Subject: Framework tender, servo gearmotors for parcel diverters

We run the national post's sorting centres. Each diverter arm is to be driven by its own inline planetary servo gearmotor, with a holding brake and a multiturn encoder. The framework calls for 400 units a year. Any bidder's unit must bolt into the same machine, and we test samples before award.

The arm bolts straight to the output, which must be an ISO 9409-1-50-7-M6 face. The machine wall has a 90 H7 bore and eight M5 holes on a 109 mm circle. The output face stands 30 mm in front of that wall's mounting face. Nothing supports the unit behind the wall.

We need 47 Nm steady, 110 Nm peak and 120 rpm at the output. The ratio is 25 to 1, because our drives are already set up for it. The output carries 8,580 N across its axis, acting at the output face. Backlash may be 8 arcmin at most. When power fails, the arm must stay where it is against 55 Nm.

Overall length is limited to 410 mm. The body must stay inside a 130 mm circle, and connectors may reach 90 mm from the axis on one side. Fitters lift the unit alone, so it may weigh 10 kg at most.

The halls are dusty, reach 40 °C and are hosed down, so we ask for IP65 and no fan. The gears should need no oil change. Our fitters must be able to replace the motor on site without opening the oil space.

The cabinet supplies 400 V through a servo drive with an adjustable current limit, 24 V for the brake, a Hiperface encoder input and a thermistor input. Our cables have M23 power and signal plugs and come from the output side.

Equipment Procurement, Sorting Centres

---

## What the arm asks of each shaft

At 25 to 1, 120 rpm at the output means 3,000 rpm at the motor. A 2 Nm motor gives 2 × 25 = 50 Nm before losses, so 47 Nm allows 6 % for gears, seals and bearing drag. Its power is 2 × 314 = 630 W.

The 110 Nm peak sizes the gears, and the 8,580 N at the face sizes the output bearings. Holding 55 Nm takes 55 / 25 = 2.2 Nm at the motor.

## Main choices

| Question | Chosen | Rejected, and why |
|---|---|---|
| Reduction | two planetary stages of 5 to 1 | One stage: a 110 mm ring needs a 4.6 mm sun and 52.7 mm planets. Three of these stand only 49.6 mm apart, so they collide |
| Output bearings | one on each side of the gears | Both in front: the load centres move from 48 to 28 mm apart, and the front load rises from 11.8 to 14.1 kN |
| Motor joint | sealed input hub with a clamp | Sun on the motor shaft: shorter, but each motor change opens the oil |
| Brake | on the motor shaft | On the output: the same friction faces would need 25 times the spring force |

From the front come the gearbox (108 mm), the adapter (28 mm) and the braked motor with encoder (235 mm).

## Gears that share 110 Nm

Both stages have a sun of 24 teeth, three planets of 36 and a ring of 96, module 0.7, with the planets 21 mm off the axis. The ratio is 1 + 96/24 = 5.

Each output pin carries 110 / (3 × 0.021) = 1,750 N, and each mesh half of that. On the 14 mm face this gives:

- tooth bending at the sun: 873 / (14 × 0.7 × 0.337) = 264 MPa
- contact pressure between sun and planet (Hertz, flank radii 2.9 and 4.3 mm): about 1,180 MPa, so both are case-hardened
- contact pressure between planet and ring: about 590 MPa, because the ring curves with the planet. Heat-treated steel takes about 700 MPa, so the rings are broached and not hardened afterwards.

The input stage carries a fifth of the load on a 9 mm face.

The output sun hangs in one small ball bearing at its tip, and the first carrier sits on its other end. It can tilt until the three planets share the load.

Each tooth is 0.012 mm thin. That gives 3.9 arcmin in the output stage and a fifth of it from the input stage, 4.7 in all. Needle play adds 2. So little backlash needs each planet pin hole within a 0.02 mm zone.

## Carrying the arm

Two tapered roller bearings, 55 × 80 × 17, stand back to back on either side of the output ring. Their load centres lie about 18 and 66 mm behind the face, so the front one carries 8,580 × 66 / 48 = 11.8 kN. Its dynamic rating is about 40 kN. A shim and a locked nut set the preload.

The output carrier is flange and planet cage in one piece, so no joint lies between the output face and the pins.

## A motor that comes off dry

The input sun sits in a hub with its own bearing and lip seal. Behind the seal the hub is slit, and a collar with one M5 screw squeezes it onto the 14 mm motor shaft. The screw is reached through a plug in the adapter. I estimate a grip of 10 Nm with the widest fits, against the motor's 7.6 Nm peak; this is still to be tested.

The hub is necked to 17 mm beside its shoulder, so the collar closes the sleeve and doesn't fight the hub's root.

## Motor and brake inside a 73 mm square

The motor has 18 slots and six poles, with a 72 mm stack and a 0.5 mm air gap. The magnets stand in three rows, each turned by a third of a slot pitch (6.67°), so that their cogging largely cancels.

Six springs of 44 N press an armature on a friction disc. Two faces rub at a mean radius of 20.5 mm: 2 × 262 × 0.35 × 0.0205 = 3.8 Nm. I rate the brake at 2.5 Nm. Ground spacers set the 0.2 mm air gap.

## Leads and water

The two M23 elbows stand 14 mm to either side of the centre line, so the signal plug passes beside the power elbow. Power leads drop through a window in the housing to keyed plugs and an earth screw. Encoder and thermistor leads go through the rear shield. Stator, rear end and receptacles therefore part without cutting a lead.

Lip seals, O-rings, flat gaskets and flange sealant close the unit.

## Materials and processes at 400 a year

| Pieces | Material | Process and what it asks |
|---|---|---|
| Front and ring housings | 42CrMo4, heat-treated | turned and broached; neighbouring bores wider than the tooth roots |
| Output carrier, first carrier | 42CrMo4 | turned and milled, pin holes reamed |
| Suns, planets | 16MnCr5 | hobbed, case-hardened; run-out beside the teeth |
| Output pins; input pins | 16MnCr5; 100Cr6 | turned, hardened, ground |
| Input housing; input hub | 6061-T6; 42CrMo4 | turned, seats in one holding |
| Adapter, shields, rear cover | A356 | sand-cast, then machined at joints, flats and holes |
| Stator housing | 6063-T6 | extruded, tie-rod holes in the section |
| Laminations | M400-50A | stamped: 57,600 of each a year justify dies |
| Motor shaft | C45 | turned, seats ground in one holding |
| Brake body; armature and counterplate | S235 | turned; laser-cut and ground |
| Friction disc | phenolic laminate | milled, faced to thickness |

Bearings, seals, encoder, connectors, magnets and wire are bought.

## Assembly and service

1. Load the planets into the output carrier, put it into the front housing and set the preload.
2. Add the first stage from behind, then the ring housing and input side. Fill with oil and fit collar and adapter.
3. Shrink the stator into its housing. Test the brake on the bench, build it into the rear shield, and guide shield and rotor in together.
4. Fit front shield, tie rods, encoder, plugs, plate and cover.
5. Join motor and gearbox. Tighten the clamp first, so that the hub centres the motor, then the four flange screws.

A motor change undoes the two cables, one access plug, the clamp and those four screws. The arm must be propped first, because the brake leaves with the motor. Then 24 V opens the brake while the arm is eased round, by 5.4° at most, until the clamp screw faces one of the two access plugs.

## Check against the brief

| Target | Verdict |
|---|---|
| 25 to 1, 120 rpm | met: 5 × 5; 3,000 / 25 |
| 47 Nm steady at 40 °C, no fan | to be tested: needs 94 % efficiency and a heat run. Preload drag takes 1 of the 3 Nm to spare, so seal and gear losses must be worked out, and the stack lengthened if they pass 2 Nm |
| 110 Nm peak | tooth contact holds at 1,180 of about 1,500 MPa, with the drive's limit set; root strength with notch, reversed load and uneven sharing to be worked out; pins, carriers and clamp to be tested |
| 8,580 N at the face | 11.8 kN on the front bearing: (40 / 11.8)^(10/3) = 59 million turns before preload; life to be tested |
| Backlash 8 arcmin | 6.7 at nominal sizes; to be tested on samples |
| Hold 55 Nm | 62 Nm at the brake's rating; friction to be tested |
| Length 410 mm | met: 371 |
| 130 mm circle, connectors 90 mm | met: 118, and 78 |
| Mass 10 kg | about 9 kg estimated; to be weighed |
| IP65, oil for life | to be tested |
| Interfaces and supply | supply and sizes met: 50, 90 and 109 mm, face 30 mm ahead; the fits of pilot and output face aren't in the model yet and must be added |
| No support behind the wall | 9 × 9.81 × 0.34 = 30 Nm at most; flange and barrel screws to be calculated |
| Motor change without opening the oil | met: input hub and seal stay in place |

These weak spots stay open:

- The motor's 7.6 Nm peak would put 190 Nm on the output, so the drive's current limit protects the gears; the buyer must be asked to fix it at 110 Nm.
- Hardened flanks stay as hobbed, so noise needs a test; if they are loud, they must be ground.
- The fit of the input sun's shank, with retaining compound, is all that keeps oil out of the hub's bore; it needs an O-ring as well.
- The brake opens only until about 0.13 mm of lining has worn, by estimate, and a new disc means drawing the rotor. How many stops that allows is still to be calculated.

design.py (build123d, millimetres) builds the pieces and their assembly, and ends with product, the parts list, where each made piece names the folder of its shop programs. Its other words: bodies: what moves as one, the first standing still; joins: how the copies of a body hold; joints: a tree, each at 0 in the pose drawn; stops: copies that meet at the end of a range; couples: gears, screws, belts and cables; springs: their two ends; cables: drawn only; order: each copy with the way it comes from, and how far; show: about six seconds of the product at work; stands: false if it is held, hung or bolted down; mounted: what a wall, door or bench holds; planet: wheels on a carrier; in_place: wound, tied or threaded where it sits; yearly: how many are made in a year; spec: the ratings, loads, sizes and flows of such a product; drives: what moves each axis; tools: tool points with their payload; tolerances: datums, sizes and fits that matter, by piece. Part 1 of 3:

FILE: design.py
"""Inline servo gearmotor: two planetary stages with a flange output, clamp adapter, braked permanent-magnet motor and multiturn encoder.

Pieces on the axis are built along their own Z, which runs from the output toward the rear; their Y is the top.
A station is a distance behind the output face. A turned outline lists (diameter, station, chamfer) from front to rear.
"""
from math import acos, cos, degrees, dist, pi, radians, sin, sqrt, tan

from build123d import *


# ---- Fits
LEAD = 0.5                      # lead-in chamfer
EDGE = 0.3                      # broken edge
SEAT = 0.01                     # a bearing's journal over its bore, m5
PRESS = 0.03                    # interference of a press fit
SHRINK = 0.09                   # the stator in its housing; a pin keys it when hot
SLIP, GROUND_SLIP = 0.08, 0.03  # a turned and a ground spigot under its bore
PITCH = {2.5: 0.45, 3: 0.5, 4: 0.7, 5: 0.8, 6: 1, 8: 1, 12: 1.5, 55: 1.5}
CLEAR = {2.5: 2.9, 3: 3.4, 4: 4.5, 5: 5.5, 6: 6.6}
HEAD = {2.5: (4.5, 2), 3: (5.5, 2.5), 4: (7, 3), 5: (8.5, 4), 6: (10, 5)}       # ISO 4762: head diameter, key
DRILL_POINT = 140
GASKET, GASKET_GAP = 1, 0.8     # flat gaskets, as cut and as squeezed

# ---- Stations
NOSE_AT, PILOT_AT, MOUNT_AT, BARREL_AT = 7, 15, 30, 36
RING_AT, INPUT_AT, NECK_AT, SQUARE_AT = 64, 89, 95.5, 103
ADAPTER_AT, BLOCK_AT, MOTOR_AT = 108, 113, 136
SHOULDER_AT, HOUSING_AT, REAR_AT, COVER_AT, END_AT = 155.5, 162, 290, 322, 371

# ---- Gearing: two stages of 5 to 1
MODULE, PRESSURE_ANGLE = 0.7, 20
SUN_TEETH, PLANET_TEETH, RING_TEETH, PLANETS = 24, 36, 96, 3
# Backlash at the output: 4.7 arcmin from the teeth and 2 from the needles' play, of 8 allowed.
THINNING = 0.012
TOOTH_CASE = 0.18               # depth of the hard skin, a quarter of the module: each tooth keeps a tough core
STAGE = 1 + RING_TEETH / SUN_TEETH
ORBIT = MODULE * (SUN_TEETH + PLANET_TEETH) / 2
PIN_POSITION = 0.02             # the zone round its true place in which each planet pin's hole lies
SUN_D, PLANET_D = MODULE * (SUN_TEETH + 2), MODULE * (PLANET_TEETH + 2)
RING_BORE = 66
OUTPUT_GEARS_AT, OUTPUT_FACE = 35, 14
INPUT_GEARS_AT, INPUT_FACE = 81.6, 9
PIN_D, NEEDLE_D, NEEDLE_PLAY = 8, 1.5, 0.01             # needle cages K8x11, on an h5 pin in a G6 bore
PLANET_BORE = PIN_D + 2 * NEEDLE_D + NEEDLE_PLAY
WASHER_D, WASHER_T, END_PLAY = 14, 1, 0.1
RECESS_D, RECESS = 14.2, 0.5    # each face of a planet holds its washer captive
CHEEK = WASHER_T - RECESS + END_PLAY                    # from a planet's face to the carrier
OUTPUT_TURN = 187.5

# ---- Front housing
FLANGE_D, PILOT_D, NOSE_D, BARREL_D = 118, 90, 87, 95
MOUNT_PCD, MOUNT_HOLES = 109, 8
UNDERCUT_W, UNDERCUT = 1.3, 0.5
AXIS_HEIGHT = FLANGE_D / 2
MAIN_BORE, MAIN_D, MAIN_W, CUP_W = 55, 80, 17, 14       # tapered roller bearing 32911
MAIN_JOURNAL, CUP_SEAT = MAIN_BORE + 0.025, MAIN_D - 0.025  # m6 and N6
RELIEF_D, RELIEF_W, CAGE_OUT = 73.5, 3, 1.5             # its shoulder bore, the room for its cage, and how far that stands out
FRONT_CUP_END = OUTPUT_GEARS_AT - RELIEF_W
REAR_CUP_AT = OUTPUT_GEARS_AT + OUTPUT_FACE + RELIEF_W
BARREL_PCD, BARREL_SCREWS = 88, 4
BARREL_THREAD, BARREL_CLEAR = 10, 4.3
DOWEL_D, REAR_DOWEL_ANGLE, REAR_DOWEL_DEPTH = 4, 120, 7.5  # depth
FRONT_DOWELS, FRONT_DOWEL_ANGLE, FRONT_DOWEL_DEPTH = 2, 30, 6
FRONT_DOWEL_SLIP = DOWEL_D + 0.03                       # their holes in the ring housing, a slip fit
FRONT_HOUSING = (
    [(NOSE_D, NOSE_AT, LEAD), (NOSE_D, PILOT_AT), (PILOT_D, PILOT_AT, LEAD), (PILOT_D, MOUNT_AT), (FLANGE_D, MOUNT_AT, LEAD),
     (FLANGE_D, BARREL_AT, LEAD), (BARREL_D, BARREL_AT), (BARREL_D, RING_AT, LEAD)],
    [(CUP_SEAT, NOSE_AT, LEAD), (CUP_SEAT, FRONT_CUP_END), (RELIEF_D, FRONT_CUP_END), (RELIEF_D, OUTPUT_GEARS_AT), (RING_BORE, OUTPUT_GEARS_AT, EDGE),
     (RING_BORE, REAR_CUP_AT - RELIEF_W, EDGE), (RELIEF_D, REAR_CUP_AT - RELIEF_W), (RELIEF_D, REAR_CUP_AT), (CUP_SEAT, REAR_CUP_AT), (CUP_SEAT, RING_AT, EDGE)])
# A groove: (diameter it is cut into, diameter of its floor, station, width)
FRONT_UNDERCUTS = [(d, d - 2 * UNDERCUT, end - UNDERCUT_W, UNDERCUT_W) for d, end in ((NOSE_D, PILOT_AT), (PILOT_D, MOUNT_AT))]

# ---- Output carrier; its face is ISO 9409-1-50-7-M6
HUB_D, HUB_LEN, HUB_BORE, HUB_BORE_LEN, SEAL_TRACK_D = 63, 6, 31.5, 7, 65
OUTPUT_PCD, OUTPUT_HOLES, OUTPUT_THREAD, OUTPUT_DOWEL, OUTPUT_DOWEL_DEPTH = 50, 8, 10, 6, 7  # depths
CAP_D, CAP_W, CAP_END = 30, 6, 17
PILOT_BEARING, PILOT_BEARING_AT = (8, 22, 7), 20        # 608
PILOT_BEARING_END = PILOT_BEARING_AT + PILOT_BEARING[2]
CARRIER_NECK, CARRIER_BORE, CARRIER_BORE_AT = 19, 27, 30
WINDOW_W, WINDOW_R, WINDOW_FLOOR = 30, 3.5, 6
OUTPUT_PIN_AT, OUTPUT_PIN_END, SNAP_ROOM_AT = 25, 71, 70.5
PIN_FIT = 0.01                  # so tight in the front cheek and so loose in the rear one: the bearing seats over them stay round
PIN_DRAW_M, PIN_DRAW_DEPTH = 4, 8                       # the thread that a pin is drawn by; its core hole runs through as a vent
SNAP_RING_D, SNAP_GROOVE_D, SNAP_GROOVE_W, SNAP_SECTION = 37, 38, 1.3, (2.3, 1.2)  # snap ring SB 37, which has no lugs
SHIM_AT, SHIM_D, SHIM_T = REAR_CUP_AT + MAIN_W, 64, 0.5
NUT_AT, NUT_D, NUT_W, NUT_SLOT = SHIM_AT + SHIM_T, 65, 6, (6, 2)
NUT_LOCKS, NUT_LOCK_M = (45, 225), 3                    # its set screws
CARRIER_END = NUT_AT + NUT_W
OUTPUT_CARRIER = (
    [(HUB_D, 0, LEAD), (HUB_D, HUB_LEN), (SEAL_TRACK_D, HUB_LEN, LEAD), (SEAL_TRACK_D, PILOT_AT, EDGE), (MAIN_JOURNAL, PILOT_AT),
     (MAIN_JOURNAL, SHIM_AT), (MAIN_BORE, SHIM_AT), (MAIN_BORE, CARRIER_END, 1)],
    [(HUB_BORE, 0, LEAD), (HUB_BORE, HUB_BORE_LEN), (CAP_D, HUB_BORE_LEN, LEAD), (CAP_D, CAP_END), (PILOT_BEARING[1], CAP_END, LEAD),
     (PILOT_BEARING[1], PILOT_BEARING_END), (CARRIER_NECK, PILOT_BEARING_END), (CARRIER_NECK, CARRIER_BORE_AT), (CARRIER_BORE, CARRIER_BORE_AT),
     (CARRIER_BORE, CARRIER_END)])
SNAP_ROOM = [(CARRIER_BORE, SNAP_ROOM_AT - 1), (CARRIER_BORE, SNAP_ROOM_AT, LEAD), (SNAP_RING_D, SNAP_ROOM_AT), (SNAP_RING_D, CARRIER_END, LEAD)]
PIN_CLIP_GROOVE = (SNAP_RING_D, SNAP_GROOVE_D, OUTPUT_PIN_END, SNAP_GROOVE_W)  # one ring stops all three pins
HUB_UNDERCUT = (HUB_D, HUB_D - 2 * UNDERCUT, HUB_LEN - UNDERCUT_W, UNDERCUT_W)
OUTPUT_PIN = ([(PIN_D, OUTPUT_PIN_AT, LEAD), (PIN_D, OUTPUT_PIN_END, EDGE)], [])
NUT_RELIEF = (MAIN_JOURNAL, 52.8, SHIM_AT - 2.5, 2.5)
PILOT_CLIP_GROOVE = (PILOT_BEARING[1], 23, PILOT_BEARING_AT - 1.1, 1.1)       # DIN 472
PRELOAD_NUT = ([(NUT_D, NUT_AT, LEAD), (NUT_D, CARRIER_END, LEAD)], [(MAIN_BORE, NUT_AT, LEAD), (MAIN_BORE, CARRIER_END, LEAD)])

# ---- Output sun and first carrier
SUN_TIP_AT, SUN_COLLAR_D, SUN_TEETH_AT = 17.6, 11, OUTPUT_GEARS_AT - 1
SUN_JOURNAL = PILOT_BEARING[0] + 0.005                  # k5
SPLINE_AT, SPLINE_D, SPLINE_BORE = 66, 17.2, 15.6       # the sun's teeth, topped
FIRST_HUB_D, FIRST_PLATE_AT, FIRST_END = 25, 76, INPUT_GEARS_AT - CHEEK
LOBE_R, WAIST_R = 7.5, 40
LOBE_CHAMFER, SPLINE_CHAMFER = 2, 1.5                   # they clear the preload nut and the input sun, wherever bearing widths and end play put the carrier
SUN_END = FIRST_END - 0.5
OUTPUT_SUN = (
    [(SUN_JOURNAL, SUN_TIP_AT, EDGE), (SUN_JOURNAL, PILOT_BEARING_END), (SUN_COLLAR_D, PILOT_BEARING_END), (SUN_COLLAR_D, SUN_TEETH_AT, 1),
     (SUN_D, SUN_TEETH_AT, EDGE), (SUN_D, SPLINE_AT), (SPLINE_D + PRESS, SPLINE_AT), (SPLINE_D + PRESS, SUN_END, EDGE)], [])
SUN_CLIP_GROOVE = (SUN_JOURNAL, 7.6, PILOT_BEARING_AT - 0.9, 0.9)  # DIN 471
FIRST_CARRIER = (
    [(FIRST_HUB_D, SPLINE_AT, LEAD), (FIRST_HUB_D, FIRST_PLATE_AT), (2 * (ORBIT + LOBE_R + 0.5), FIRST_PLATE_AT, LOBE_CHAMFER), (2 * (ORBIT + LOBE_R + 0.5), FIRST_END)],
    [(SPLINE_BORE, SPLINE_AT, EDGE), (SPLINE_BORE, FIRST_END, SPLINE_CHAMFER)])
STUD_D, PIN_HEAD_D, PIN_HEAD_AT = 7, 12, INPUT_GEARS_AT + INPUT_FACE + CHEEK
INPUT_PIN = (
    [(STUD_D + PRESS, FIRST_PLATE_AT, EDGE), (STUD_D + PRESS, FIRST_END), (PIN_D, FIRST_END), (PIN_D, PIN_HEAD_AT), (PIN_HEAD_D, PIN_HEAD_AT),
     (PIN_HEAD_D, PIN_HEAD_AT + 1.5, EDGE)], [])

# ---- Ring housing
RING_SPIGOT_D, RING_END = 76, 92
RING_ROOM_D, CUP_ROOM_D, CUP_ROOM_END = 72, 80.2, 70
SEAM_CORD, SEAM_ROOM_D, SEAM_DEPTH = 1, 82.4, 0.8       # the O-ring round the rear cup
FILL_AT, FILL_ANGLE, FILL_M, FILL_LEN = 75.5, 315, 8, 8
RING_HOUSING = (
    [(BARREL_D, RING_AT, LEAD), (BARREL_D, INPUT_AT, EDGE), (RING_SPIGOT_D - GROUND_SLIP, INPUT_AT), (RING_SPIGOT_D - GROUND_SLIP, RING_END, LEAD)],
    [(SEAM_ROOM_D, RING_AT), (SEAM_ROOM_D, RING_AT + SEAM_DEPTH), (CUP_ROOM_D, RING_AT + SEAM_DEPTH), (CUP_ROOM_D, CUP_ROOM_END), (RING_ROOM_D, CUP_ROOM_END),
     (RING_ROOM_D, FIRST_END), (RING_BORE, FIRST_END, EDGE), (RING_BORE, RING_END, EDGE)])

# ---- Input housing, hub, sun and collar
SQUARE_W, SQUARE_CUT, SCALLOP_R = 81, 5.5, 5
INPUT_NECK_D, INPUT_SPIGOT_D, INPUT_END = 72, 48, 113.5
ORING_CORD, ORING_ROOM_D, ORING_DEPTH = 1.5, 80, 1.2
PIN_ROOM_D, PIN_ROOM_END = 60, 93.5
INPUT_BEARING, INPUT_BEARING_AT = (25, 37, 7), 96       # 6805 C3
INPUT_BEARING_END = INPUT_BEARING_AT + INPUT_BEARING[2]
FLOAT = 0.2                                             # that bearing follows the motor's shaft so far each way
INPUT_SEAL = (28, 38, 7)
INPUT_SEAL_AT = INPUT_END - INPUT_SEAL[2]
BLOCK_PCD, BLOCK_THREAD = 62, 10.5
INPUT_HOUSING = (
    [(BARREL_D, INPUT_AT, EDGE), (BARREL_D, NECK_AT, LEAD), (INPUT_NECK_D, NECK_AT), (INPUT_NECK_D, ADAPTER_AT), (INPUT_SPIGOT_D - SLIP, ADAPTER_AT),
     (INPUT_SPIGOT_D - SLIP, INPUT_END, LEAD)],
    [(ORING_ROOM_D, INPUT_AT), (ORING_ROOM_D, INPUT_AT + ORING_DEPTH), (RING_SPIGOT_D, INPUT_AT + ORING_DEPTH, EDGE), (RING_SPIGOT_D, RING_END + 0.3),
     (PIN_ROOM_D, RING_END + 0.3), (PIN_ROOM_D, PIN_ROOM_END), (INPUT_BEARING[1] - 3, PIN_ROOM_END), (INPUT_BEARING[1] - 3, INPUT_BEARING_AT - FLOAT),
     (INPUT_BEARING[1], INPUT_BEARING_AT - FLOAT), (INPUT_BEARING[1], INPUT_SEAL_AT), (INPUT_SEAL[1], INPUT_SEAL_AT), (INPUT_SEAL[1], INPUT_END, LEAD)])
INPUT_CLIP_GROOVE = (SNAP_RING_D, SNAP_GROOVE_D, INPUT_BEARING_END + FLOAT - 0.1, SNAP_GROOVE_W)
SHAFT_D, SHAFT_LEN, SHAFT_BORE = 14, 30, 14.02          # the motor's shaft end and the hub's F7 bore
INPUT_HUB_AT, COLLAR_AT, COLLAR_END, CLAMP_D = 92, 115, 128, 20
SHANK_D, SHANK_END, SHANK_PRESS, KNURL_END = 12, 104, 0.012, 95  # a light press centres the sun, and a knurl ahead of the bearing drives it
HUB_JOURNAL = INPUT_BEARING[0] + 0.004                  # the shank swells it by 0.006, to k5
SLIT_W, SLIT_AT = 1.5, 115.5
SLEEVE_NECK_D, SLEEVE_NECK_W = 17, 4                    # the slit sleeve hinges here, so that the collar squeezes the shaft and not the hub's root
INPUT_HUB = (
    [(HUB_JOURNAL, INPUT_HUB_AT, LEAD), (HUB_JOURNAL, INPUT_BEARING_END), (INPUT_SEAL[0], INPUT_BEARING_END), (INPUT_SEAL[0], COLLAR_AT, 1),
     (CLAMP_D - GROUND_SLIP, COLLAR_AT), (CLAMP_D - GROUND_SLIP, COLLAR_END, LEAD)],
    [(SHANK_D, INPUT_HUB_AT, LEAD), (SHANK_D, SHANK_END + 1), (SHAFT_BORE, SHANK_END + 1), (SHAFT_BORE, COLLAR_END, LEAD)])
HUB_CLIP_GROOVE = (HUB_JOURNAL, 23.9, INPUT_BEARING_AT - 1.3, 1.3)  # DIN 471
SLEEVE_NECK = (CLAMP_D - GROUND_SLIP, SLEEVE_NECK_D, COLLAR_AT, SLEEVE_NECK_W)
INPUT_SUN_AT = FIRST_END + 0.4
INPUT_SUN = ([(SUN_D, INPUT_SUN_AT, EDGE), (SUN_D, INPUT_HUB_AT, EDGE), (SHANK_D + SHANK_PRESS, INPUT_HUB_AT), (SHANK_D + SHANK_PRESS, SHANK_END, LEAD)], [])
PLUG_AT, PLUG_OFFSET, PLUG_M, PLUG_LEN = 121.5, 18.5, 12, 12  # on the clamp screw's line
COLLAR_D, CLAMP_SEAT, CLAMP_HEAD_ROOM = 47, 6, 9.5
COLLAR_PIN, COLLAR_PIN_TIP, COLLAR_PIN_ROOM = (3, 14), 8, 3.2  # it keeps the loose collar on the hub, slit over slit
COLLAR_FLAT, COLLAR_FLAT_ANGLE = 2.7, 190               # balances the slit, the pin and the screw's room
CLAMP_COLLAR = ([(COLLAR_D, COLLAR_AT, LEAD), (COLLAR_D, COLLAR_END, LEAD)], [(CLAMP_D, COLLAR_AT, LEAD), (CLAMP_D, COLLAR_END, LEAD)])

# ---- Adapter block
BLOCK_W, BLOCK_CUT, BLOCK_FILLET, SCALLOP_END = 90, 8, 3, 111.5
RIVET_AT, RIVET_OFFSETS, RIVET_D, RIVET_DEPTH = 124.5, (4.5, -30.5), 2.5, 5  # depth
MOTOR_PCD, MOTOR_THREAD = 100, 12                       # depth
MOTOR_PILOT_D, MOTOR_PILOT_LEN, COUPLING_ROOM_D = 80, 3, 74
ADAPTER_BORE = [(INPUT_SPIGOT_D, ADAPTER_AT, LEAD), (INPUT_SPIGOT_D, BLOCK_AT), (COUPLING_ROOM_D, BLOCK_AT), (COUPLING_ROOM_D, MOTOR_AT - MOTOR_PILOT_LEN - 0.5),
                (MOTOR_PILOT_D, MOTOR_AT - MOTOR_PILOT_LEN - 0.5), (MOTOR_PILOT_D, MOTOR_AT, LEAD)]

# ---- Motor housing and shields
MOTOR_W, MOTOR_CUT, MOTOR_EDGE_R = 73, 8.3, 1.5
MOTOR_FLANGE_W, MOTOR_FLANGE_T, MOTOR_FLANGE_CUT, MOTOR_NECK_D = 87, 5, 6, 68
SHOULDER_D, SHOULDER_ANGLE = 84, 32                     # the cone on the front shield's corners
TIE_OFFSET, TIE_AT, TIE_LEN, TIE_NUT_ROOM, TIE_SINK = 27, 156, 167, 11.5, 3.7
STATOR_D, FRONT_SPIGOT_D, SPIGOT_LEN, HEAD_ROOM_D = 66, 65, 3, 61
MOTOR_SEAL, FRONT_BEARING, REAR_BEARING = (17, 30, 5), (17, 35, 10), (15, 32, 9)  # 6003, 6002
FRONT_BEARING_AT, WAVE_H, HEAD_ROOM_AT = 143.5, 1.5, 155
FRONT_BEARING_END = FRONT_BEARING_AT + FRONT_BEARING[2]
SHIELD_AT = MOTOR_AT - MOTOR_PILOT_LEN
FRONT_SHIELD = (
    [(MOTOR_PILOT_D - SLIP, SHIELD_AT, LEAD), (MOTOR_PILOT_D - SLIP, MOTOR_AT), (MOTOR_NECK_D, MOTOR_AT), (MOTOR_NECK_D, HOUSING_AT),
     (FRONT_SPIGOT_D - SLIP, HOUSING_AT), (FRONT_SPIGOT_D - SLIP, HOUSING_AT + SPIGOT_LEN, LEAD)],
    [(MOTOR_SEAL[1], SHIELD_AT, LEAD), (MOTOR_SEAL[1], MOTOR_AT + MOTOR_SEAL[2]), (MOTOR_SEAL[1] - 4, MOTOR_AT + MOTOR_SEAL[2]), (MOTOR_SEAL[1] - 4, FRONT_BEARING_AT - WAVE_H),
     (FRONT_BEARING[1], FRONT_BEARING_AT - WAVE_H), (FRONT_BEARING[1], HEAD_ROOM_AT, LEAD), (HEAD_ROOM_D, HEAD_ROOM_AT),
     (HEAD_ROOM_D, HOUSING_AT + SPIGOT_LEN, EDGE)])
STACK_AT, SHEET_T, SHEETS = 170, 0.5, 144
STACK_END = STACK_AT + SHEET_T * SHEETS
HOUSING_BORE = [(FRONT_SPIGOT_D, HOUSING_AT, LEAD), (FRONT_SPIGOT_D, STACK_AT), (STATOR_D, STACK_AT), (STATOR_D, REAR_AT, LEAD)]
TOP = MOTOR_W / 2
LEAD_WINDOW, LEAD_WINDOW_AT, LEAD_WINDOW_Y, LEAD_WINDOW_R = (33, 28), 254, 4.5, 5  # across, along
EARTH_AT, EARTH_Y, EARTH_POCKET_W, EARTH_DEPTH = 250.5, -19, 8.6, 3.7
LUG_T, LOCK_WASHER_T, TIE_WASHER_T = 0.8, 0.5, 0.8
INDEX_AT, INDEX_PIN, INDEX_NOTCH = 234, (3, 4), (3.2, 1.2)  # the pin that keys the stack, and its notch
REAR_SPIGOT_AT, REAR_END = REAR_AT - SPIGOT_LEN, COVER_AT - GASKET_GAP
PAD_W, PAD_TOP = 55, TOP + 2                            # the raised seat of the signal connector
BRAKE_D, BRAKE_END = 60, 295                            # the recess that centres the brake
REAR_BEARING_AT = BRAKE_END + 3                         # it locates the rotor, and the front bearing floats
REAR_BEARING_END = REAR_BEARING_AT + REAR_BEARING[2]
ENCODER_ROOM_D, ENCODER_ROOM_AT = 50, 310
REAR_SHIELD = (
    [(STATOR_D - SLIP, REAR_SPIGOT_AT, LEAD), (STATOR_D - SLIP, REAR_END)],
    [(BRAKE_D, REAR_SPIGOT_AT, LEAD), (BRAKE_D, BRAKE_END), (REAR_BEARING[1], BRAKE_END, LEAD), (REAR_BEARING[1], REAR_BEARING_END),
     (REAR_BEARING[1] - 5, REAR_BEARING_END), (REAR_BEARING[1] - 5, ENCODER_ROOM_AT), (ENCODER_ROOM_D, ENCODER_ROOM_AT), (ENCODER_ROOM_D, REAR_END, LEAD)])
REAR_CLIP_GROOVE = (REAR_BEARING[1], 33.7, REAR_BEARING_AT - 1.3, 1.3)        # DIN 472
COVER_DRAFT, COVER_CORNER_R, COVER_EDGE_R = 1, 3, 1.5
COVER_WALL, COVER_FLOOR, COVER_INSIDE_R, COVER_FLOOR_R = 3.5, 4, 2.2, 1.2
COVER_SCREWS, COVER_BOSS_R, COVER_GRIP, COVER_HEAD_ROOM = (61, 33), 5.5, 23, 6
COVER_PAD_D = 6                                         # the screws clamp these pads, which set the gasket's squeeze

# ---- Connectors and plate
PLATE_AT, PLATE, PLATE_T, PLATE_R, PLATE_EDGE_R, PLATE_SCREWS = 247, (76, 55), 6, 4, 1.5, (62, 44)
FRAME, FRAME_R, FRAME_W, FRAME_T = (50, 52.4), 6, 2.8, 1.5  # the plate's gasket
FRAME_PLAY, FRAME_GROOVE_W, FRAME_DEPTH = 0.2, 5.5, 1.2  # its groove in the housing
POWER_AT, SIGNAL_AT, SOCKET_OFFSET = 250.5, 304.5, 14
SOCKET_W, SOCKET_T, SOCKET_SCREWS, SOCKET_RISE, SOCKET_MOUTH = 25, 3, 19.8, 21, -41.5   # M23 angled receptacle
POWER_HOLE_D, SIGNAL_HOLE_D, SIGNAL_HOLE_DEPTH = 17, 13, 19
PLUG_WAY, PLUG_WAY_D, PLUG_WAY_DEPTH = (-SOCKET_OFFSET, 24), 12, 13
PTC_WAY, PTC_WAY_D = (-2.5, 28), 3.5
SOCKET_GASKET_W = 26
HOOD_W, HOOD_AT, HOOD_END, LATCH_AT = 22.5, -22.5, 12, -17.5
HOOD_NECK_D, HOOD_WAY_D, SWIVEL_H = 21, 16, 4
HINGE_AT, HINGE_UP, HINGE_D, HINGE_ROOM_D = -10.5, 5, 6, 10
LID_AT, LID_UP, LID_SEAM, HOOD_RIBS = -21.5, 3, 0.5, (0.5, -2)  # the seam round the elbow's lid, and two ribs on each side
BARREL_END, INSERT_AT, INSERT_END, INSERT_D = -27, -30, -17, 18
POWER_PINS = [(0, 0), (-4.2, 3), (-4.6, -2.6), (0, -5)]                       # earth, U, V, W
BRAKE_PINS = [(1.5, 5.3), (4.3, 3.5), (5.5, 0.5), (4.8, -2.7)]                # brake pair, two spare
LABEL_AT, LABEL, LABEL_RISE, LABEL_T = 222, (56, 31), 1, 0.2

# ---- Stator and rotor: 18 slots, 6 poles
SLOTS, STATOR_BORE, TOOTH_W, SLOT_MOUTH, SLOT_LIP, SLOT_FROM, SLOT_TO, SLOT_R = 18, 37, 3.2, 1.8, 19.3, 19.9, 27.8, 1
LINER_T, LINER_CUFF, WINDING_HEAD, WINDING_D, WINDING_BORE = 0.25, 2.5, 12, 56, 39
POLES, MAGNET_ROWS, CORE_D, CORE_BORE, MAGNET_D, MAGNET_ARC, ROTOR_D = 6, 3, 30, 20, 35.4, 50, 36
RIB_H, BALANCE_W = 0.8, 4
CORE_SEAT_D, CORE_KEY_W, CORE_KEY_FLOOR, CORE_KEY_PLAY = CORE_BORE - SLIP, 4, 8.6, 0.2  # the sheets are keyed and bonded to the shaft
PACK = SHEETS // MAGNET_ROWS                            # each row of magnets lies on a pack of sheets with a keyway of its own
MAGNET_LEN = SHEET_T * PACK
STAGGER = 360 / SLOTS / MAGNET_ROWS                     # from row to row; their cogging cancels to 1.6 % of the rated torque
ROW_TURNS = [row * (2 * 360 / POLES + STAGGER) for row in range(MAGNET_ROWS)]
SHAFT_AT, SHAFT_END, SHAFT_COLLAR_D, SHAFT_COLLAR_AT = MOTOR_AT - SHAFT_LEN, 319, 27, STACK_AT - 4
BRAKE_HUB_AT, BRAKE_HUB_END, BRAKE_SEAT_D = 256.5, 266.5, 17
CORE_KEY_END = BRAKE_HUB_AT + 1
KEY_W, KEY_LEN, KEY_DEPTH, KEY_AT = 5, 8, 3, 261.5      # DIN 6885 A
TAPER_D, TAPER_LEN, TAPER = 9.25, 9, 1 / 3              # the encoder's 1:3 cone
ENCODER_THREAD = 19
MOTOR_SHAFT = (
    [(SHAFT_D, SHAFT_AT, LEAD), (SHAFT_D, MOTOR_AT), (FRONT_BEARING[0] + SEAT, MOTOR_AT, LEAD), (FRONT_BEARING[0] + SEAT, FRONT_BEARING_END), (21, FRONT_BEARING_END),
     (21, SHAFT_COLLAR_AT), (SHAFT_COLLAR_D, SHAFT_COLLAR_AT, LEAD), (SHAFT_COLLAR_D, STACK_AT, EDGE), (CORE_SEAT_D, STACK_AT), (CORE_SEAT_D, BRAKE_HUB_AT, LEAD),
     (BRAKE_SEAT_D + PRESS, BRAKE_HUB_AT), (BRAKE_SEAT_D + PRESS, BRAKE_HUB_END + 1), (BRAKE_SEAT_D - 0.2, BRAKE_HUB_END + 2), (BRAKE_SEAT_D - 0.2, REAR_BEARING_AT),
     (REAR_BEARING[0] + SEAT, REAR_BEARING_AT), (REAR_BEARING[0] + SEAT, REAR_BEARING_END + 3), (REAR_BEARING[0] - 0.2, REAR_BEARING_END + 4), (REAR_BEARING[0] - 0.2, SHAFT_END, LEAD)], [])
SHAFT_TAPER = [(TAPER_D - TAPER * TAPER_LEN, SHAFT_END - TAPER_LEN), (TAPER_D, SHAFT_END)]
SHAFT_CLIP_GROOVE = (REAR_BEARING[0] + SEAT, 14.3, REAR_BEARING_END, 1.1)     # DIN 471
BALANCE_RING = ([(MAGNET_D - 0.4, STACK_END, EDGE), (MAGNET_D - 0.4, STACK_END + BALANCE_W, EDGE)], [(CORE_BORE, STACK_END, LEAD), (CORE_BORE, STACK_END + BALANCE_W, LEAD)])

# ---- Brake: one unit, closed by springs and opened by 24 V
# The springs' 262 N give 10.8 N m times the lining's friction: 3.8 N m at 0.35, for a rating of 2.5.
# At 130 C and 21.6 V the coil pulls 515 N across the new air gap, which the ground spacers set, and still opens a disc that has worn 0.13.
BRAKE_BORE, BRAKE_AT, BRAKE_PCD = 19, 272, 52
BRAKE_FLAT = 27                 # the leads of coil and thermistors run along it
BRAKE_SCREWS, BRAKE_SPRINGS, BRAKE_THREAD, BRAKE_HEAD_ROOM = 3, 6, 7, 6
COIL_BORE, COIL_D, COIL_DEPTH = 32, 44.5, 18
COIL_LEAD_AT, COIL_LEAD_Y, COIL_LEAD_D, COIL_LEAD_DEPTH, TAPE_W, TAPE_T = 283, 3.5, 5.5, 7, 6, 0.2
AIR_GAP, ARMATURE_T, DISC_T, COUNTER_T = 0.2, 4.8, 3, 2.8
ARMATURE_AT = BRAKE_AT - AIR_GAP - ARMATURE_T
DISC_AT = ARMATURE_AT - DISC_T
COUNTER_AT = DISC_AT - COUNTER_T
DISC_D, COUNTER_BORE, DRIVE_SQUARE, DRIVE_R, DRIVE_PLAY = 46, 36, 22, 3, 0.1
DISC_RELIEF = 0.3               # the disc rubs on its rim alone
SPACER_D, GUIDE_D = 5.4, 5.5
SPRING_D, SPRING_WIRE, SPRING_COILS, SPRING_FREE, SPRING_POCKET_D, SPRING_DEPTH = 5, 0.9, 8, 15.8, 5.5, 12   # 44 N each
KEYWAY_TO = BRAKE_SEAT_D / 2 + KEY_W - KEY_DEPTH + 0.3
BRAKE_HUB_BORE = [(BRAKE_SEAT_D, BRAKE_HUB_AT, LEAD), (BRAKE_SEAT_D, BRAKE_HUB_END, LEAD)]
BRAKE_BODY = ([(BRAKE_D - SLIP, BRAKE_AT, EDGE), (BRAKE_D - SLIP, BRAKE_END, LEAD)], [(BRAKE_BORE, BRAKE_AT, EDGE), (BRAKE_BORE, BRAKE_END, EDGE)])
BRAKE_SPACER = ([(SPACER_D, DISC_AT, EDGE), (SPACER_D, BRAKE_AT, EDGE)], [(3.2, DISC_AT), (3.2, BRAKE_AT)])

# ---- Encoder
ARM_T, ARM_D, ARM_BORE, ARM_EAR_R, ARM_SPAN, ARM_PCD = 0.5, 24, 17, 3.2, 59, 38
ARM_LEG_W, ARM_LEG_AT, ARM_BAR, ARM_FILLET = 0.8, 16.5, (48.5, 3.5), 0.6
ENCODER_AT, ENCODER_D, ENCODER_LEN, ENCODER_PAD, ENCODER_SHAFT_D = REAR_END + ARM_T, 50, 36, 1.5, 14
ENCODER_SCREW_AT, ENCODER_PLUG_AT, ENCODER_PLUG_R = 352, 338, 28.5

# ---- Plugs of the winding, the brake and the thermistors; their sockets stand under the lead window
PHASE_SOCKET, PAIR_SOCKET = (11, 6), (4, 5)             # along, across
SOCKET_H, SOCKET_WALL, PLUG_NOSE, PLUG_HEAD = 8, 0.8, 5, 3
CORE_LEAD_D, CORE_PITCH, PAIR_D = 2, 3, 1.2             # the power cores, their pitch in the plug, and the thin leads
PHASE_SEAT = (POWER_AT, LEAD_WINDOW_Y + (LEAD_WINDOW[0] - PHASE_SOCKET[1]) / 2, 24)       # station, across, up
COIL_SEAT, PTC_SEAT = [(COUNTER_AT - PAIR_SOCKET[0] / 2, across, 22) for across in (9, PTC_WAY[0])]
REAR_PTC_SEAT = (REAR_END + PAIR_SOCKET[0] / 2, SOCKET_H / 2, PTC_WAY[1])               # this one lies behind the rear shield


# ---------------------------------------------------------------- sketches and features that many pieces share
def polar(radius, angle):
    return radius * cos(radians(angle)), radius * sin(radians(angle))


def circle_of(pcd, count, start=0):
    return [polar(pcd / 2, start + 360 * k / count) for k in range(count)]


def corners_of(width, height, centre=(0, 0)):
    return [(centre[0] + sx * width / 2, centre[1] + sy * height / 2) for sx, sy in ((1, 1), (-1, 1), (-1, -1), (1, -1))]


def chamfered(steps):
    """The (radius, station) points of a closed turned outline, with its chamfers cut."""
    plain, points = [(step[0] / 2, step[1]) for step in steps], []
    for k, (step, here) in enumerate(zip(steps, plain)):
        if len(step) == 2:
            points.append(here)
            continue
        for other in (plain[k - 1], plain[(k + 1) % len(plain)]):
            share = step[2] / dist(here, other)
            points.append((here[0] + (other[0] - here[0]) * share, here[1] + (other[1] - here[1]) * share))
    return points


def half_section(outside, inside, origin=0):
    """The sketch that is revolved for a turned piece, with the station 'origin' at z = 0."""
    inside = inside or [(0, outside[0][1]), (0, outside[-1][1])]
    with BuildSketch(Plane.XZ) as sketch:
        with BuildLine():
            Polyline([(r, z - origin) for r, z in chamfered(outside + inside[::-1])], close=True)
        make_face()
    return sketch.sketch


def bore_section(inside, origin):
    """The sketch that is revolved to cut a stepped bore, with its lead-ins, out of a body that isn't round."""
    first, last = inside[0][1], inside[-1][1]
    points = chamfered([(2 * FLANGE_D, first), *inside, (2 * FLANGE_D, last)])[1:-1]
    with BuildSketch(Plane.XZ) as sketch:
        with BuildLine():
            Polyline([(r, z - origin) for r, z in [(0, first), *points, (0, last)]], close=True)
        make_face()
    return sketch.sketch


def groove(d, floor_d, station, width, origin=0):
    """The sketch that is revolved for a groove, outside or inside."""
    mouth = d + (0.2 if d > floor_d else -0.2)
    return half_section([(max(mouth, floor_d), station), (max(mouth, floor_d), station + width)], [(min(mouth, floor_d), station), (min(mouth, floor_d), station + width)], origin)


def cut_square(width, cut, radius=0):
    """A square with its corners cut off."""
    with BuildSketch() as sketch:
        Rectangle(width, width)
        chamfer(sketch.vertices(), cut)
        if radius:
            fillet(sketch.vertices(), radius)
    return sketch.sketch


def inside_corners(face):
    """The corners of a face's outline at which it turns inward."""
    edges = face.outer_wire().order_edges()
    turns = [(edge @ 0, (before % 1).cross(edge % 0).Z) for before, edge in zip(edges[-1:] + edges[:-1], edges)]
    inward = [point for point, turn in turns if turn * face.normal_at().Z < -0.1]
    return [corner for corner in face.vertices() if any((Vector(corner) - point).length < 0.01 for point in inward)]


def drilled(d, depth):
    """A blind hole into -Z, with the drill's point."""
    with BuildPart() as hole:
        revolve(half_section([(d, -depth), (d, 0)], [(0, -depth - d / 2 / tan(radians(DRILL_POINT / 2))), (0, 0)]), Axis.Z)
    return hole.part


def core_depth(size, depth):
    return depth + 2 * PITCH[size]


def tapped(size, depth):
    """A blind tapped hole into -Z: the thread, and the core hole under it."""
    with BuildPart() as hole:
        add(drilled(size - PITCH[size], core_depth(size, depth)))
        Cylinder(size / 2, depth, align=(Align.CENTER, Align.CENTER, Align.MAX))
    return hole.part


def on_front(points, z=0):
    """Places on a face that looks toward the output."""
    return [Pos(x, y, z) * Rot(180, 0, 0) for x, y in points]


def on_rear(points, z):
    return [Pos(x, y, z) for x, y in points]


def on_top(points, height, origin):
    """Places on an upper face; the points are (station, across)."""
    return [Pos(across, height, station - origin) * Rot(-90, 0, 0) for station, across in points]


def half_tooth(teeth, radius, thinning):
    """Half the angle of an outer involute tooth at a radius."""
    pitch_r, alpha = MODULE * teeth / 2, radians(PRESSURE_ANGLE)
    roll = acos(min(pitch_r * cos(alpha) / radius, 1))
    return degrees((pi * MODULE / 2 - thinning) / 2 / pitch_r + tan(alpha) - alpha - tan(roll) + roll)


def tooth_gaps(teeth, inner_d, outer_d, thinning=THINNING, internal=False):
    """All the gaps of a gear between two diameters; one lies on +X."""
    def flank(radius, side):
        half = half_tooth(teeth, radius, -thinning) if internal else 180 / teeth - half_tooth(teeth, radius, thinning)
        return polar(radius, side * half)

    low, high = inner_d / 2, outer_d / 2
    base = max(low, MODULE * teeth / 2 * cos(radians(PRESSURE_ANGLE)))
    with BuildSketch() as gap:
        with BuildLine():
            for side in (1, -1):
                if base > low:
                    Line(flank(low, side), flank(base, side))
                ThreePointArc(flank(base, side), flank(base + 0.4 * (high - base), side), flank(high, side))
            ThreePointArc(flank(low, 1), (low, 0), flank(low, -1))
            ThreePointArc(flank(high, 1), (high, 0), flank(high, -1))
        make_face()
    with BuildSketch() as gaps:
        with PolarLocations(0, teeth):
            add(gap.sketch)
    return gaps.sketch


def outer_gaps(teeth):
    return tooth_gaps(teeth, MODULE * (teeth - 2.5), MODULE * (teeth + 2.2))


RING_GAPS = (RING_TEETH, RING_BORE - 0.2, MODULE * (RING_TEETH + 2.5))
SPLINE_GAPS = (SUN_TEETH, SPLINE_BORE - 0.2, SPLINE_D, -THINNING)  # no wider than the sun's teeth
BARREL_HOLES = circle_of(BARREL_PCD, BARREL_SCREWS)
FRONT_DOWEL_HOLES, REAR_DOWEL_HOLE = circle_of(BARREL_PCD, FRONT_DOWELS, FRONT_DOWEL_ANGLE), polar(BARREL_PCD / 2, REAR_DOWEL_ANGLE)
PIN_HOLES = circle_of(2 * ORBIT, PLANETS)
OUTPUT_DOWEL_HOLE, *OUTPUT_SCREW_HOLES = circle_of(OUTPUT_PCD, OUTPUT_HOLES)
BLOCK_HOLES = circle_of(BLOCK_PCD, 4, 45)
MOTOR_HOLES = circle_of(MOTOR_PCD, 4, 45)
TIE_HOLES = corners_of(2 * TIE_OFFSET, 2 * TIE_OFFSET)
COVER_HOLES = corners_of(*COVER_SCREWS)
PLATE_HOLES = corners_of(*PLATE_SCREWS, (PLATE_AT, 0))
POWER_HOLES = corners_of(SOCKET_SCREWS, SOCKET_SCREWS, (POWER_AT, SOCKET_OFFSET))
SIGNAL_HOLES = corners_of(SOCKET_SCREWS, SOCKET_SCREWS, (SIGNAL_AT, -SOCKET_OFFSET))
BRAKE_HOLES, SPRING_HOLES = circle_of(BRAKE_PCD, BRAKE_SCREWS, 30), circle_of(BRAKE_PCD, BRAKE_SPRINGS)
ARM_HOLES, ENCODER_HOLES = circle_of(ARM_SPAN, 2), circle_of(ARM_PCD, 2, 90)
PLATE_THREAD, SOCKET_THREAD, SOCKET_CORE, COVER_THREAD, ARM_THREAD = 7.5, 4.4, 5.1, 7, 6.5


# ---------------------------------------------------------------- gearbox
def make_front_housing():
    """Nose, mounting flange and output ring gear in one."""
    with BuildPart() as housing:
        revolve(half_section(*FRONT_HOUSING, NOSE_AT), Axis.Z)
        for undercut in FRONT_UNDERCUTS:
            revolve(groove(*undercut, NOSE_AT), Axis.Z, mode=Mode.SUBTRACT)
        extrude(tooth_gaps(*RING_GAPS, internal=True), RING_AT - NOSE_AT, dir=(0, 0, 1), mode=Mode.SUBTRACT)
        with Locations(on_rear(circle_of(MOUNT_PCD, MOUNT_HOLES), BARREL_AT - NOSE_AT)):
            Hole(CLEAR[5] / 2)
        with Locations(on_rear(BARREL_HOLES, RING_AT - NOSE_AT)):
            add(tapped(4, BARREL_THREAD), mode=Mode.SUBTRACT)
        with Locations(on_rear(FRONT_DOWEL_HOLES, RING_AT - NOSE_AT)):
            add(drilled(DOWEL_D, FRONT_DOWEL_DEPTH + 0.5), mode=Mode.SUBTRACT)
    return housing.part


def make_output_carrier():
    """Output flange and planet cage in one."""
    with BuildPart() as carrier:
        revolve(half_section(*OUTPUT_CARRIER), Axis.Z)
        revolve(bore_section(SNAP_ROOM, 0), Axis.Z, mode=Mode.SUBTRACT)
        for recess in (HUB_UNDERCUT, NUT_RELIEF, PILOT_CLIP_GROOVE, PIN_CLIP_GROOVE):
            revolve(groove(*recess), Axis.Z, mode=Mode.SUBTRACT)
        for k in range(PLANETS):
            with BuildSketch(Rot(0, 0, 360 * k / PLANETS) * Plane.YZ.offset(WINDOW_FLOOR).location):
                with Locations((0, OUTPUT_GEARS_AT + OUTPUT_FACE / 2)):
                    RectangleRounded(WINDOW_W, OUTPUT_FACE + 2 * CHEEK, WINDOW_R)
            extrude(amount=MAIN_BORE / 2, mode=Mode.SUBTRACT)
        with Locations(on_rear(PIN_HOLES, CARRIER_END)):
            add(drilled(PIN_D - PIN_FIT, CARRIER_END - OUTPUT_PIN_AT), mode=Mode.SUBTRACT)
            Hole((PIN_D + PIN_FIT) / 2, CARRIER_END - OUTPUT_GEARS_AT - OUTPUT_FACE)
        with Locations(on_front(OUTPUT_SCREW_HOLES)):
            add(tapped(6, OUTPUT_THREAD), mode=Mode.SUBTRACT)
        with Locations(on_front([OUTPUT_DOWEL_HOLE])):
            add(drilled(OUTPUT_DOWEL, OUTPUT_DOWEL_DEPTH), mode=Mode.SUBTRACT)
    return carrier.part


def make_output_planet_pin():
    with BuildPart() as pin:
        revolve(half_section(*OUTPUT_PIN, OUTPUT_PIN_AT), Axis.Z)
        with Locations((0, 0, OUTPUT_PIN_END - OUTPUT_PIN_AT)):
            Hole((PIN_DRAW_M - PITCH[PIN_DRAW_M]) / 2)
            Hole(PIN_DRAW_M / 2, PIN_DRAW_DEPTH)
    return pin.part


def make_preload_shim():
    with BuildPart() as shim:
        with BuildSketch():
            Circle(SHIM_D / 2)
            Circle(MAIN_BORE / 2 + 0.1, mode=Mode.SUBTRACT)
        extrude(amount=SHIM_T)
    return shim.part


def make_preload_nut():
    """M55 x 1.5, with four slots for a hook spanner and two set screws that lock it."""
    width, depth = NUT_SLOT
    with BuildPart() as nut:
        revolve(half_section(*PRELOAD_NUT, NUT_AT), Axis.Z)
        with BuildSketch():
            with PolarLocations(NUT_D / 2, 4):
                RectangleRounded(2 * depth, width, 1.6)
        extrude(amount=NUT_W, mode=Mode.SUBTRACT)
        with Locations([Rot(0, 0, angle) * Pos(NUT_D / 2, 0, NUT_W / 2) * Rot(0, 90, 0) for angle in NUT_LOCKS]):
            Hole(NUT_LOCK_M / 2, NUT_D - MAIN_BORE)
    return nut.part


def planet_blank(face):
    return ([(PLANET_D, 0, EDGE), (PLANET_D, face, EDGE)],
            [(RECESS_D, 0), (RECESS_D, RECESS), (PLANET_BORE, RECESS, EDGE), (PLANET_BORE, face - RECESS, EDGE), (RECESS_D, face - RECESS), (RECESS_D, face)])


def planet(face):
    with BuildPart() as gear:
        revolve(half_section(*planet_blank(face)), Axis.Z)
        extrude(outer_gaps(PLANET_TEETH), face, dir=(0, 0, 1), mode=Mode.SUBTRACT)
    return gear.part


def make_output_planet():
    return planet(OUTPUT_FACE)


def make_input_planet():
    return planet(INPUT_FACE)


def make_output_sun():
    """Its teeth run on, topped, as the first carrier's spline. It hangs in one ball bearing, and tilts there to share the load among the planets."""
    with BuildPart() as sun:
        revolve(half_section(*OUTPUT_SUN, SUN_TIP_AT), Axis.Z)
        revolve(groove(*SUN_CLIP_GROOVE, SUN_TIP_AT), Axis.Z, mode=Mode.SUBTRACT)
        extrude(outer_gaps(SUN_TEETH), SUN_END - SUN_TIP_AT, dir=(0, 0, 1), mode=Mode.SUBTRACT)
    return sun.part


def carrier_arms():
    """Three lobes round the pins, joined by hollow arcs."""
    reach = LOBE_R + WAIST_R
    waist = ORBIT * cos(pi / PLANETS) + sqrt(reach ** 2 - (ORBIT * sin(pi / PLANETS)) ** 2)

    def touch(lobe, side):
        pin, centre = Vector(polar(ORBIT, lobe)), Vector(polar(waist, lobe + side * 180 / PLANETS))
        return pin + (centre - pin) * (LOBE_R / reach)

    with BuildSketch() as sketch:
        with BuildLine():
            for lobe in range(0, 360, 360 // PLANETS):
                ThreePointArc(touch(lobe, -1), polar(ORBIT + LOBE_R, lobe), touch(lobe, 1))
                ThreePointArc(touch(lobe, 1), polar(waist - WAIST_R, lobe + 180 / PLANETS), touch(lobe + 360 / PLANETS, -1))
        make_face()
    return sketch.sketch


def make_first_carrier():
    length = FIRST_END - SPLINE_AT
    with BuildPart() as carrier:
        revolve(half_section(*FIRST_CARRIER, SPLINE_AT), Axis.Z)
        extrude(carrier_arms(), length, dir=(0, 0, 1), mode=Mode.INTERSECT)
        extrude(tooth_gaps(*SPLINE_GAPS, internal=True), length, dir=(0, 0, 1), mode=Mode.SUBTRACT)
        with Locations(on_rear(PIN_HOLES, length)):
            Hole(STUD_D / 2)
    return carrier.part


def make_input_planet_pin():
    with BuildPart() as pin:
        revolve(half_section(*INPUT_PIN, FIRST_PLATE_AT), Axis.Z)
    return pin.part

def make_ring_housing():
    """The input stage's ring gear. Two dowels centre it on the front housing."""
    with BuildPart() as housing:
        revolve(half_section(*RING_HOUSING, RING_AT), Axis.Z)
        extrude(tooth_gaps(*RING_GAPS, internal=True), RING_END - RING_AT, dir=(0, 0, 1), mode=Mode.SUBTRACT)
        with Locations(BARREL_HOLES):
            Hole(BARREL_CLEAR / 2)
        with Locations(on_front(FRONT_DOWEL_HOLES)):
            add(drilled(FRONT_DOWEL_SLIP, FRONT_DOWEL_DEPTH + 0.5), mode=Mode.SUBTRACT)
        with Locations(on_rear([REAR_DOWEL_HOLE], INPUT_AT - RING_AT)):
            add(drilled(DOWEL_D, REAR_DOWEL_DEPTH + 0.5), mode=Mode.SUBTRACT)
        with Locations(Rot(0, 0, FILL_ANGLE) * Pos(BARREL_D / 2, 0, FILL_AT - RING_AT) * Rot(0, 90, 0)):
            Cylinder(FILL_M / 2, BARREL_D - RING_ROOM_D + 2, mode=Mode.SUBTRACT)
    return housing.part


def make_input_sun():
    """The ridges of its straight knurl are left out"""
    with BuildPart() as sun:
        revolve(half_section(*INPUT_SUN, INPUT_SUN_AT), Axis.Z)
        extrude(outer_gaps(SUN_TEETH), INPUT_HUB_AT - INPUT_SUN_AT, dir=(0, 0, 1), mode=Mode.SUBTRACT)
    return sun.part


# ---------------------------------------------------------------- adapter
def make_input_housing():
    with BuildPart() as housing:
        revolve(half_section(*INPUT_HOUSING, INPUT_AT), Axis.Z)
        with BuildSketch(Plane.XY.offset(SQUARE_AT - INPUT_AT)):
            add(cut_square(SQUARE_W, SQUARE_CUT))
            Circle(INPUT_SPIGOT_D / 2, mode=Mode.SUBTRACT)
            with Locations(BARREL_HOLES):
                Circle(SCALLOP_R, mode=Mode.SUBTRACT)
        extrude(amount=ADAPTER_AT - SQUARE_AT)
        revolve(groove(*INPUT_CLIP_GROOVE, INPUT_AT), Axis.Z, mode=Mode.SUBTRACT)
        with Locations(on_front(BARREL_HOLES)):
            Hole(BARREL_CLEAR / 2, NECK_AT - INPUT_AT)
        with Locations(on_front([REAR_DOWEL_HOLE])):
            Hole((DOWEL_D - PRESS) / 2, NECK_AT - INPUT_AT)
        with Locations(on_rear(BLOCK_HOLES, ADAPTER_AT - INPUT_AT)):
            add(tapped(5, BLOCK_THREAD), mode=Mode.SUBTRACT)
    return housing.part


def make_input_hub():
    with BuildPart() as hub:
        revolve(half_section(*INPUT_HUB, INPUT_HUB_AT), Axis.Z)
        for recess in (HUB_CLIP_GROOVE, SLEEVE_NECK):
            revolve(groove(*recess, INPUT_HUB_AT), Axis.Z, mode=Mode.SUBTRACT)
        with BuildSketch(Plane.XY.offset(SLIT_AT - INPUT_HUB_AT)):
            Rectangle(CLAMP_D + 2, SLIT_W)
        extrude(amount=COLLAR_END - SLIT_AT, mode=Mode.SUBTRACT)
        with Locations(Plane.XZ.offset(CLAMP_D / 2) * Pos(0, PLUG_AT - INPUT_HUB_AT)):
            Hole(COLLAR_PIN_ROOM / 2, (CLAMP_D - SHAFT_D) / 2 + 1)
    return hub.part


def make_clamp_collar():
    with BuildPart() as collar:
        revolve(half_section(*CLAMP_COLLAR, COLLAR_AT), Axis.Z)
        with BuildSketch():
            Rectangle(COLLAR_D, SLIT_W, align=(Align.MIN, Align.CENTER))
            with PolarLocations(COLLAR_D / 2, 1, COLLAR_FLAT_ANGLE):
                Rectangle(2 * COLLAR_FLAT, COLLAR_D)
        extrude(amount=COLLAR_END - COLLAR_AT, mode=Mode.SUBTRACT)
        with Locations(on_top([(PLUG_AT, PLUG_OFFSET)], COLLAR_D / 2, COLLAR_AT)):
            Hole(CLAMP_HEAD_ROOM / 2, COLLAR_D / 2 - CLAMP_SEAT)
            Hole(CLEAR[5] / 2, COLLAR_D / 2)
            Hole(5 / 2)
        with Locations(Plane.XZ.offset(COLLAR_D / 2) * Pos(0, PLUG_AT - COLLAR_AT)):
            Hole(COLLAR_PIN[0] / 2, (COLLAR_D - CLAMP_D) / 2 + 1)
    return collar.part


def adapter_body():
    """The block's outside: a smaller square blends into the large one."""
    with BuildPart() as body:
        extrude(cut_square(SQUARE_W, SQUARE_CUT), BLOCK_AT - ADAPTER_AT)
        with BuildSketch(Plane.XY.offset(BLOCK_AT - ADAPTER_AT)):
            add(cut_square(BLOCK_W, BLOCK_CUT))
        extrude(amount=MOTOR_AT - BLOCK_AT)
        step = body.faces().filter_by(Plane.XY).sort_by(Axis.Z)[1]
        fillet(step.inner_wires()[0].edges(), BLOCK_FILLET)
    return body.part


def make_adapter_block():
    top = BLOCK_W / 2
    with BuildPart() as block:
        add(adapter_body())
        revolve(bore_section(ADAPTER_BORE, ADAPTER_AT), Axis.Z, mode=Mode.SUBTRACT)
        with Locations(on_front(BARREL_HOLES)):
            Hole(SCALLOP_R, SCALLOP_END - ADAPTER_AT)
        with Locations(on_front(BLOCK_HOLES)):
            Hole(CLEAR[5] / 2, BLOCK_AT - ADAPTER_AT)
        with Locations(on_rear(MOTOR_HOLES, MOTOR_AT - ADAPTER_AT)):
            add(tapped(6, MOTOR_THREAD), mode=Mode.SUBTRACT)
        plug, = on_top([(PLUG_AT, PLUG_OFFSET)], top, ADAPTER_AT)
        with Locations(plug, Rot(0, 0, 90) * plug):
            Hole(PLUG_M / 2, top / 2)
        with Locations(on_top([(RIVET_AT, across) for across in RIVET_OFFSETS], top, ADAPTER_AT)):
            add(drilled(RIVET_D, RIVET_DEPTH), mode=Mode.SUBTRACT)
    return block.part


# ---------------------------------------------------------------- motor
def motor_square():
    return cut_square(MOTOR_W, MOTOR_CUT, MOTOR_EDGE_R)


def make_front_shield():
    cone_d = SHOULDER_D + 2 * (HOUSING_AT - SHOULDER_AT) * tan(radians(SHOULDER_ANGLE))
    with BuildPart() as shield:
        revolve(half_section([(SHOULDER_D, SHOULDER_AT), (cone_d, HOUSING_AT)], [(FRONT_SPIGOT_D, SHOULDER_AT), (FRONT_SPIGOT_D, HOUSING_AT)], MOTOR_AT), Axis.Z)
        extrude(motor_square(), HOUSING_AT - MOTOR_AT, mode=Mode.INTERSECT)
        revolve(half_section(*FRONT_SHIELD, MOTOR_AT), Axis.Z)
        with BuildSketch():
            add(cut_square(MOTOR_FLANGE_W, MOTOR_FLANGE_CUT))
            Circle(HEAD_ROOM_D / 2, mode=Mode.SUBTRACT)
            with Locations(MOTOR_HOLES):
                Circle(CLEAR[6] / 2, mode=Mode.SUBTRACT)
        extrude(amount=MOTOR_FLANGE_T)
        with Locations(on_rear(TIE_HOLES, HOUSING_AT - MOTOR_AT)):
            Hole(4 / 2, HOUSING_AT - SHOULDER_AT)
    return shield.part


def frame_outline(inset=0):
    """The rim of the plate's gasket, or a line so far inside it."""
    with BuildSketch() as sketch:
        RectangleRounded(FRAME[0] - 2 * inset, FRAME[1] - 2 * inset, FRAME_R - inset)
    return sketch.sketch


def make_stator_housing():
    """A length of extruded profile; the tie holes come with the section."""
    with BuildPart() as housing:
        with BuildSketch():
            add(motor_square())
            with Locations(TIE_HOLES):
                Circle(CLEAR[4] / 2, mode=Mode.SUBTRACT)
        extrude(amount=REAR_AT - HOUSING_AT)
        revolve(bore_section(HOUSING_BORE, HOUSING_AT), Axis.Z, mode=Mode.SUBTRACT)
        with BuildSketch(on_top([(LEAD_WINDOW_AT, LEAD_WINDOW_Y)], TOP, HOUSING_AT)[0]):
            RectangleRounded(*LEAD_WINDOW, LEAD_WINDOW_R)
        extrude(amount=-TOP / 2, mode=Mode.SUBTRACT)
        with BuildSketch(on_top([(EARTH_AT, EARTH_Y)], TOP, HOUSING_AT)[0]):
            SlotCenterPoint((-EARTH_Y / 2, 0), (0, 0), EARTH_POCKET_W)
        extrude(amount=-EARTH_DEPTH, mode=Mode.SUBTRACT)
        with BuildSketch(on_top([(PLATE_AT, 0)], TOP, HOUSING_AT)[0] * Rot(0, 0, 90)):
            add(frame_outline(-FRAME_PLAY))
            add(frame_outline(FRAME_GROOVE_W - FRAME_PLAY), mode=Mode.SUBTRACT)
        extrude(amount=-FRAME_DEPTH, mode=Mode.SUBTRACT)
        with Locations(on_top([(EARTH_AT, EARTH_Y)], TOP, HOUSING_AT)):
            Hole(4 / 2, TOP / 2)
        with Locations(on_top([(INDEX_AT, 0)], TOP, HOUSING_AT)):
            Hole(INDEX_PIN[0] / 2, TOP / 2)
        with Locations(on_top(PLATE_HOLES, TOP, HOUSING_AT)):
            add(tapped(4, PLATE_THREAD), mode=Mode.SUBTRACT)
    return housing.part


def slot_half_width(radius):
    return radius * tan(pi / SLOTS) - TOOTH_W / 2 / cos(pi / SLOTS)


def slot_room(inset=0):
    """What a stator slot holds behind its lips."""
    with BuildSketch() as sketch:
        Polygon(*[(r, side * slot_half_width(r)) for r, side in ((SLOT_FROM, -1), (SLOT_TO, -1), (SLOT_TO, 1), (SLOT_FROM, 1))], align=None)
        fillet(sketch.vertices().sort_by(Axis.X)[2:], SLOT_R)
        if inset:
            offset(amount=-inset, kind=Kind.INTERSECTION)
    return sketch.sketch


def stator_slot():
    throat = [(STATOR_BORE / 2 - 0.5, SLOT_MOUTH / 2), (SLOT_LIP, SLOT_MOUTH / 2), (SLOT_FROM, slot_half_width(SLOT_FROM))]
    with BuildSketch() as sketch:
        add(slot_room())
        Polygon(*[(x, -y) for x, y in throat], *throat[::-1], align=None)
    return sketch.sketch


def index_notch():
    width, depth = INDEX_NOTCH
    with BuildSketch() as sketch:
        with Locations((0, STATOR_D / 2 - depth)):
            Rectangle(width, depth + 0.5, align=(Align.CENTER, Align.MIN))
    return sketch.sketch


def make_stator_lamination():
    with BuildPart() as lamination:
        with BuildSketch():
            Circle((STATOR_D + SHRINK) / 2)
            Circle(STATOR_BORE / 2, mode=Mode.SUBTRACT)
            with PolarLocations(0, SLOTS):
                add(stator_slot(), mode=Mode.SUBTRACT)
            add(index_notch(), mode=Mode.SUBTRACT)
        extrude(amount=SHEET_T)
    return lamination.part


def rotor_outline():
    """The core with a rib between each two magnets."""
    with BuildSketch() as sketch:
        Circle(CORE_D / 2)
        with PolarLocations(CORE_D / 2, POLES, 180 / POLES):
            Rectangle(2 * RIB_H, CORE_D * sin(radians(180 / POLES - MAGNET_ARC / 2)) - 0.2)
    return sketch.sketch


def rotor_bore():
    """With a tab for one of the shaft's long keyways."""
    with BuildSketch() as sketch:
        Circle(CORE_BORE / 2)
        with Locations((CORE_KEY_FLOOR + CORE_KEY_PLAY, 0)):
            Rectangle(CORE_KEY_W, CORE_KEY_W - CORE_KEY_PLAY, align=(Align.MIN, Align.CENTER), mode=Mode.SUBTRACT)
    return sketch.sketch


def make_rotor_lamination():
    with BuildPart() as lamination:
        with BuildSketch():
            add(rotor_outline())
            add(rotor_bore(), mode=Mode.SUBTRACT)
        extrude(amount=SHEET_T)
    return lamination.part
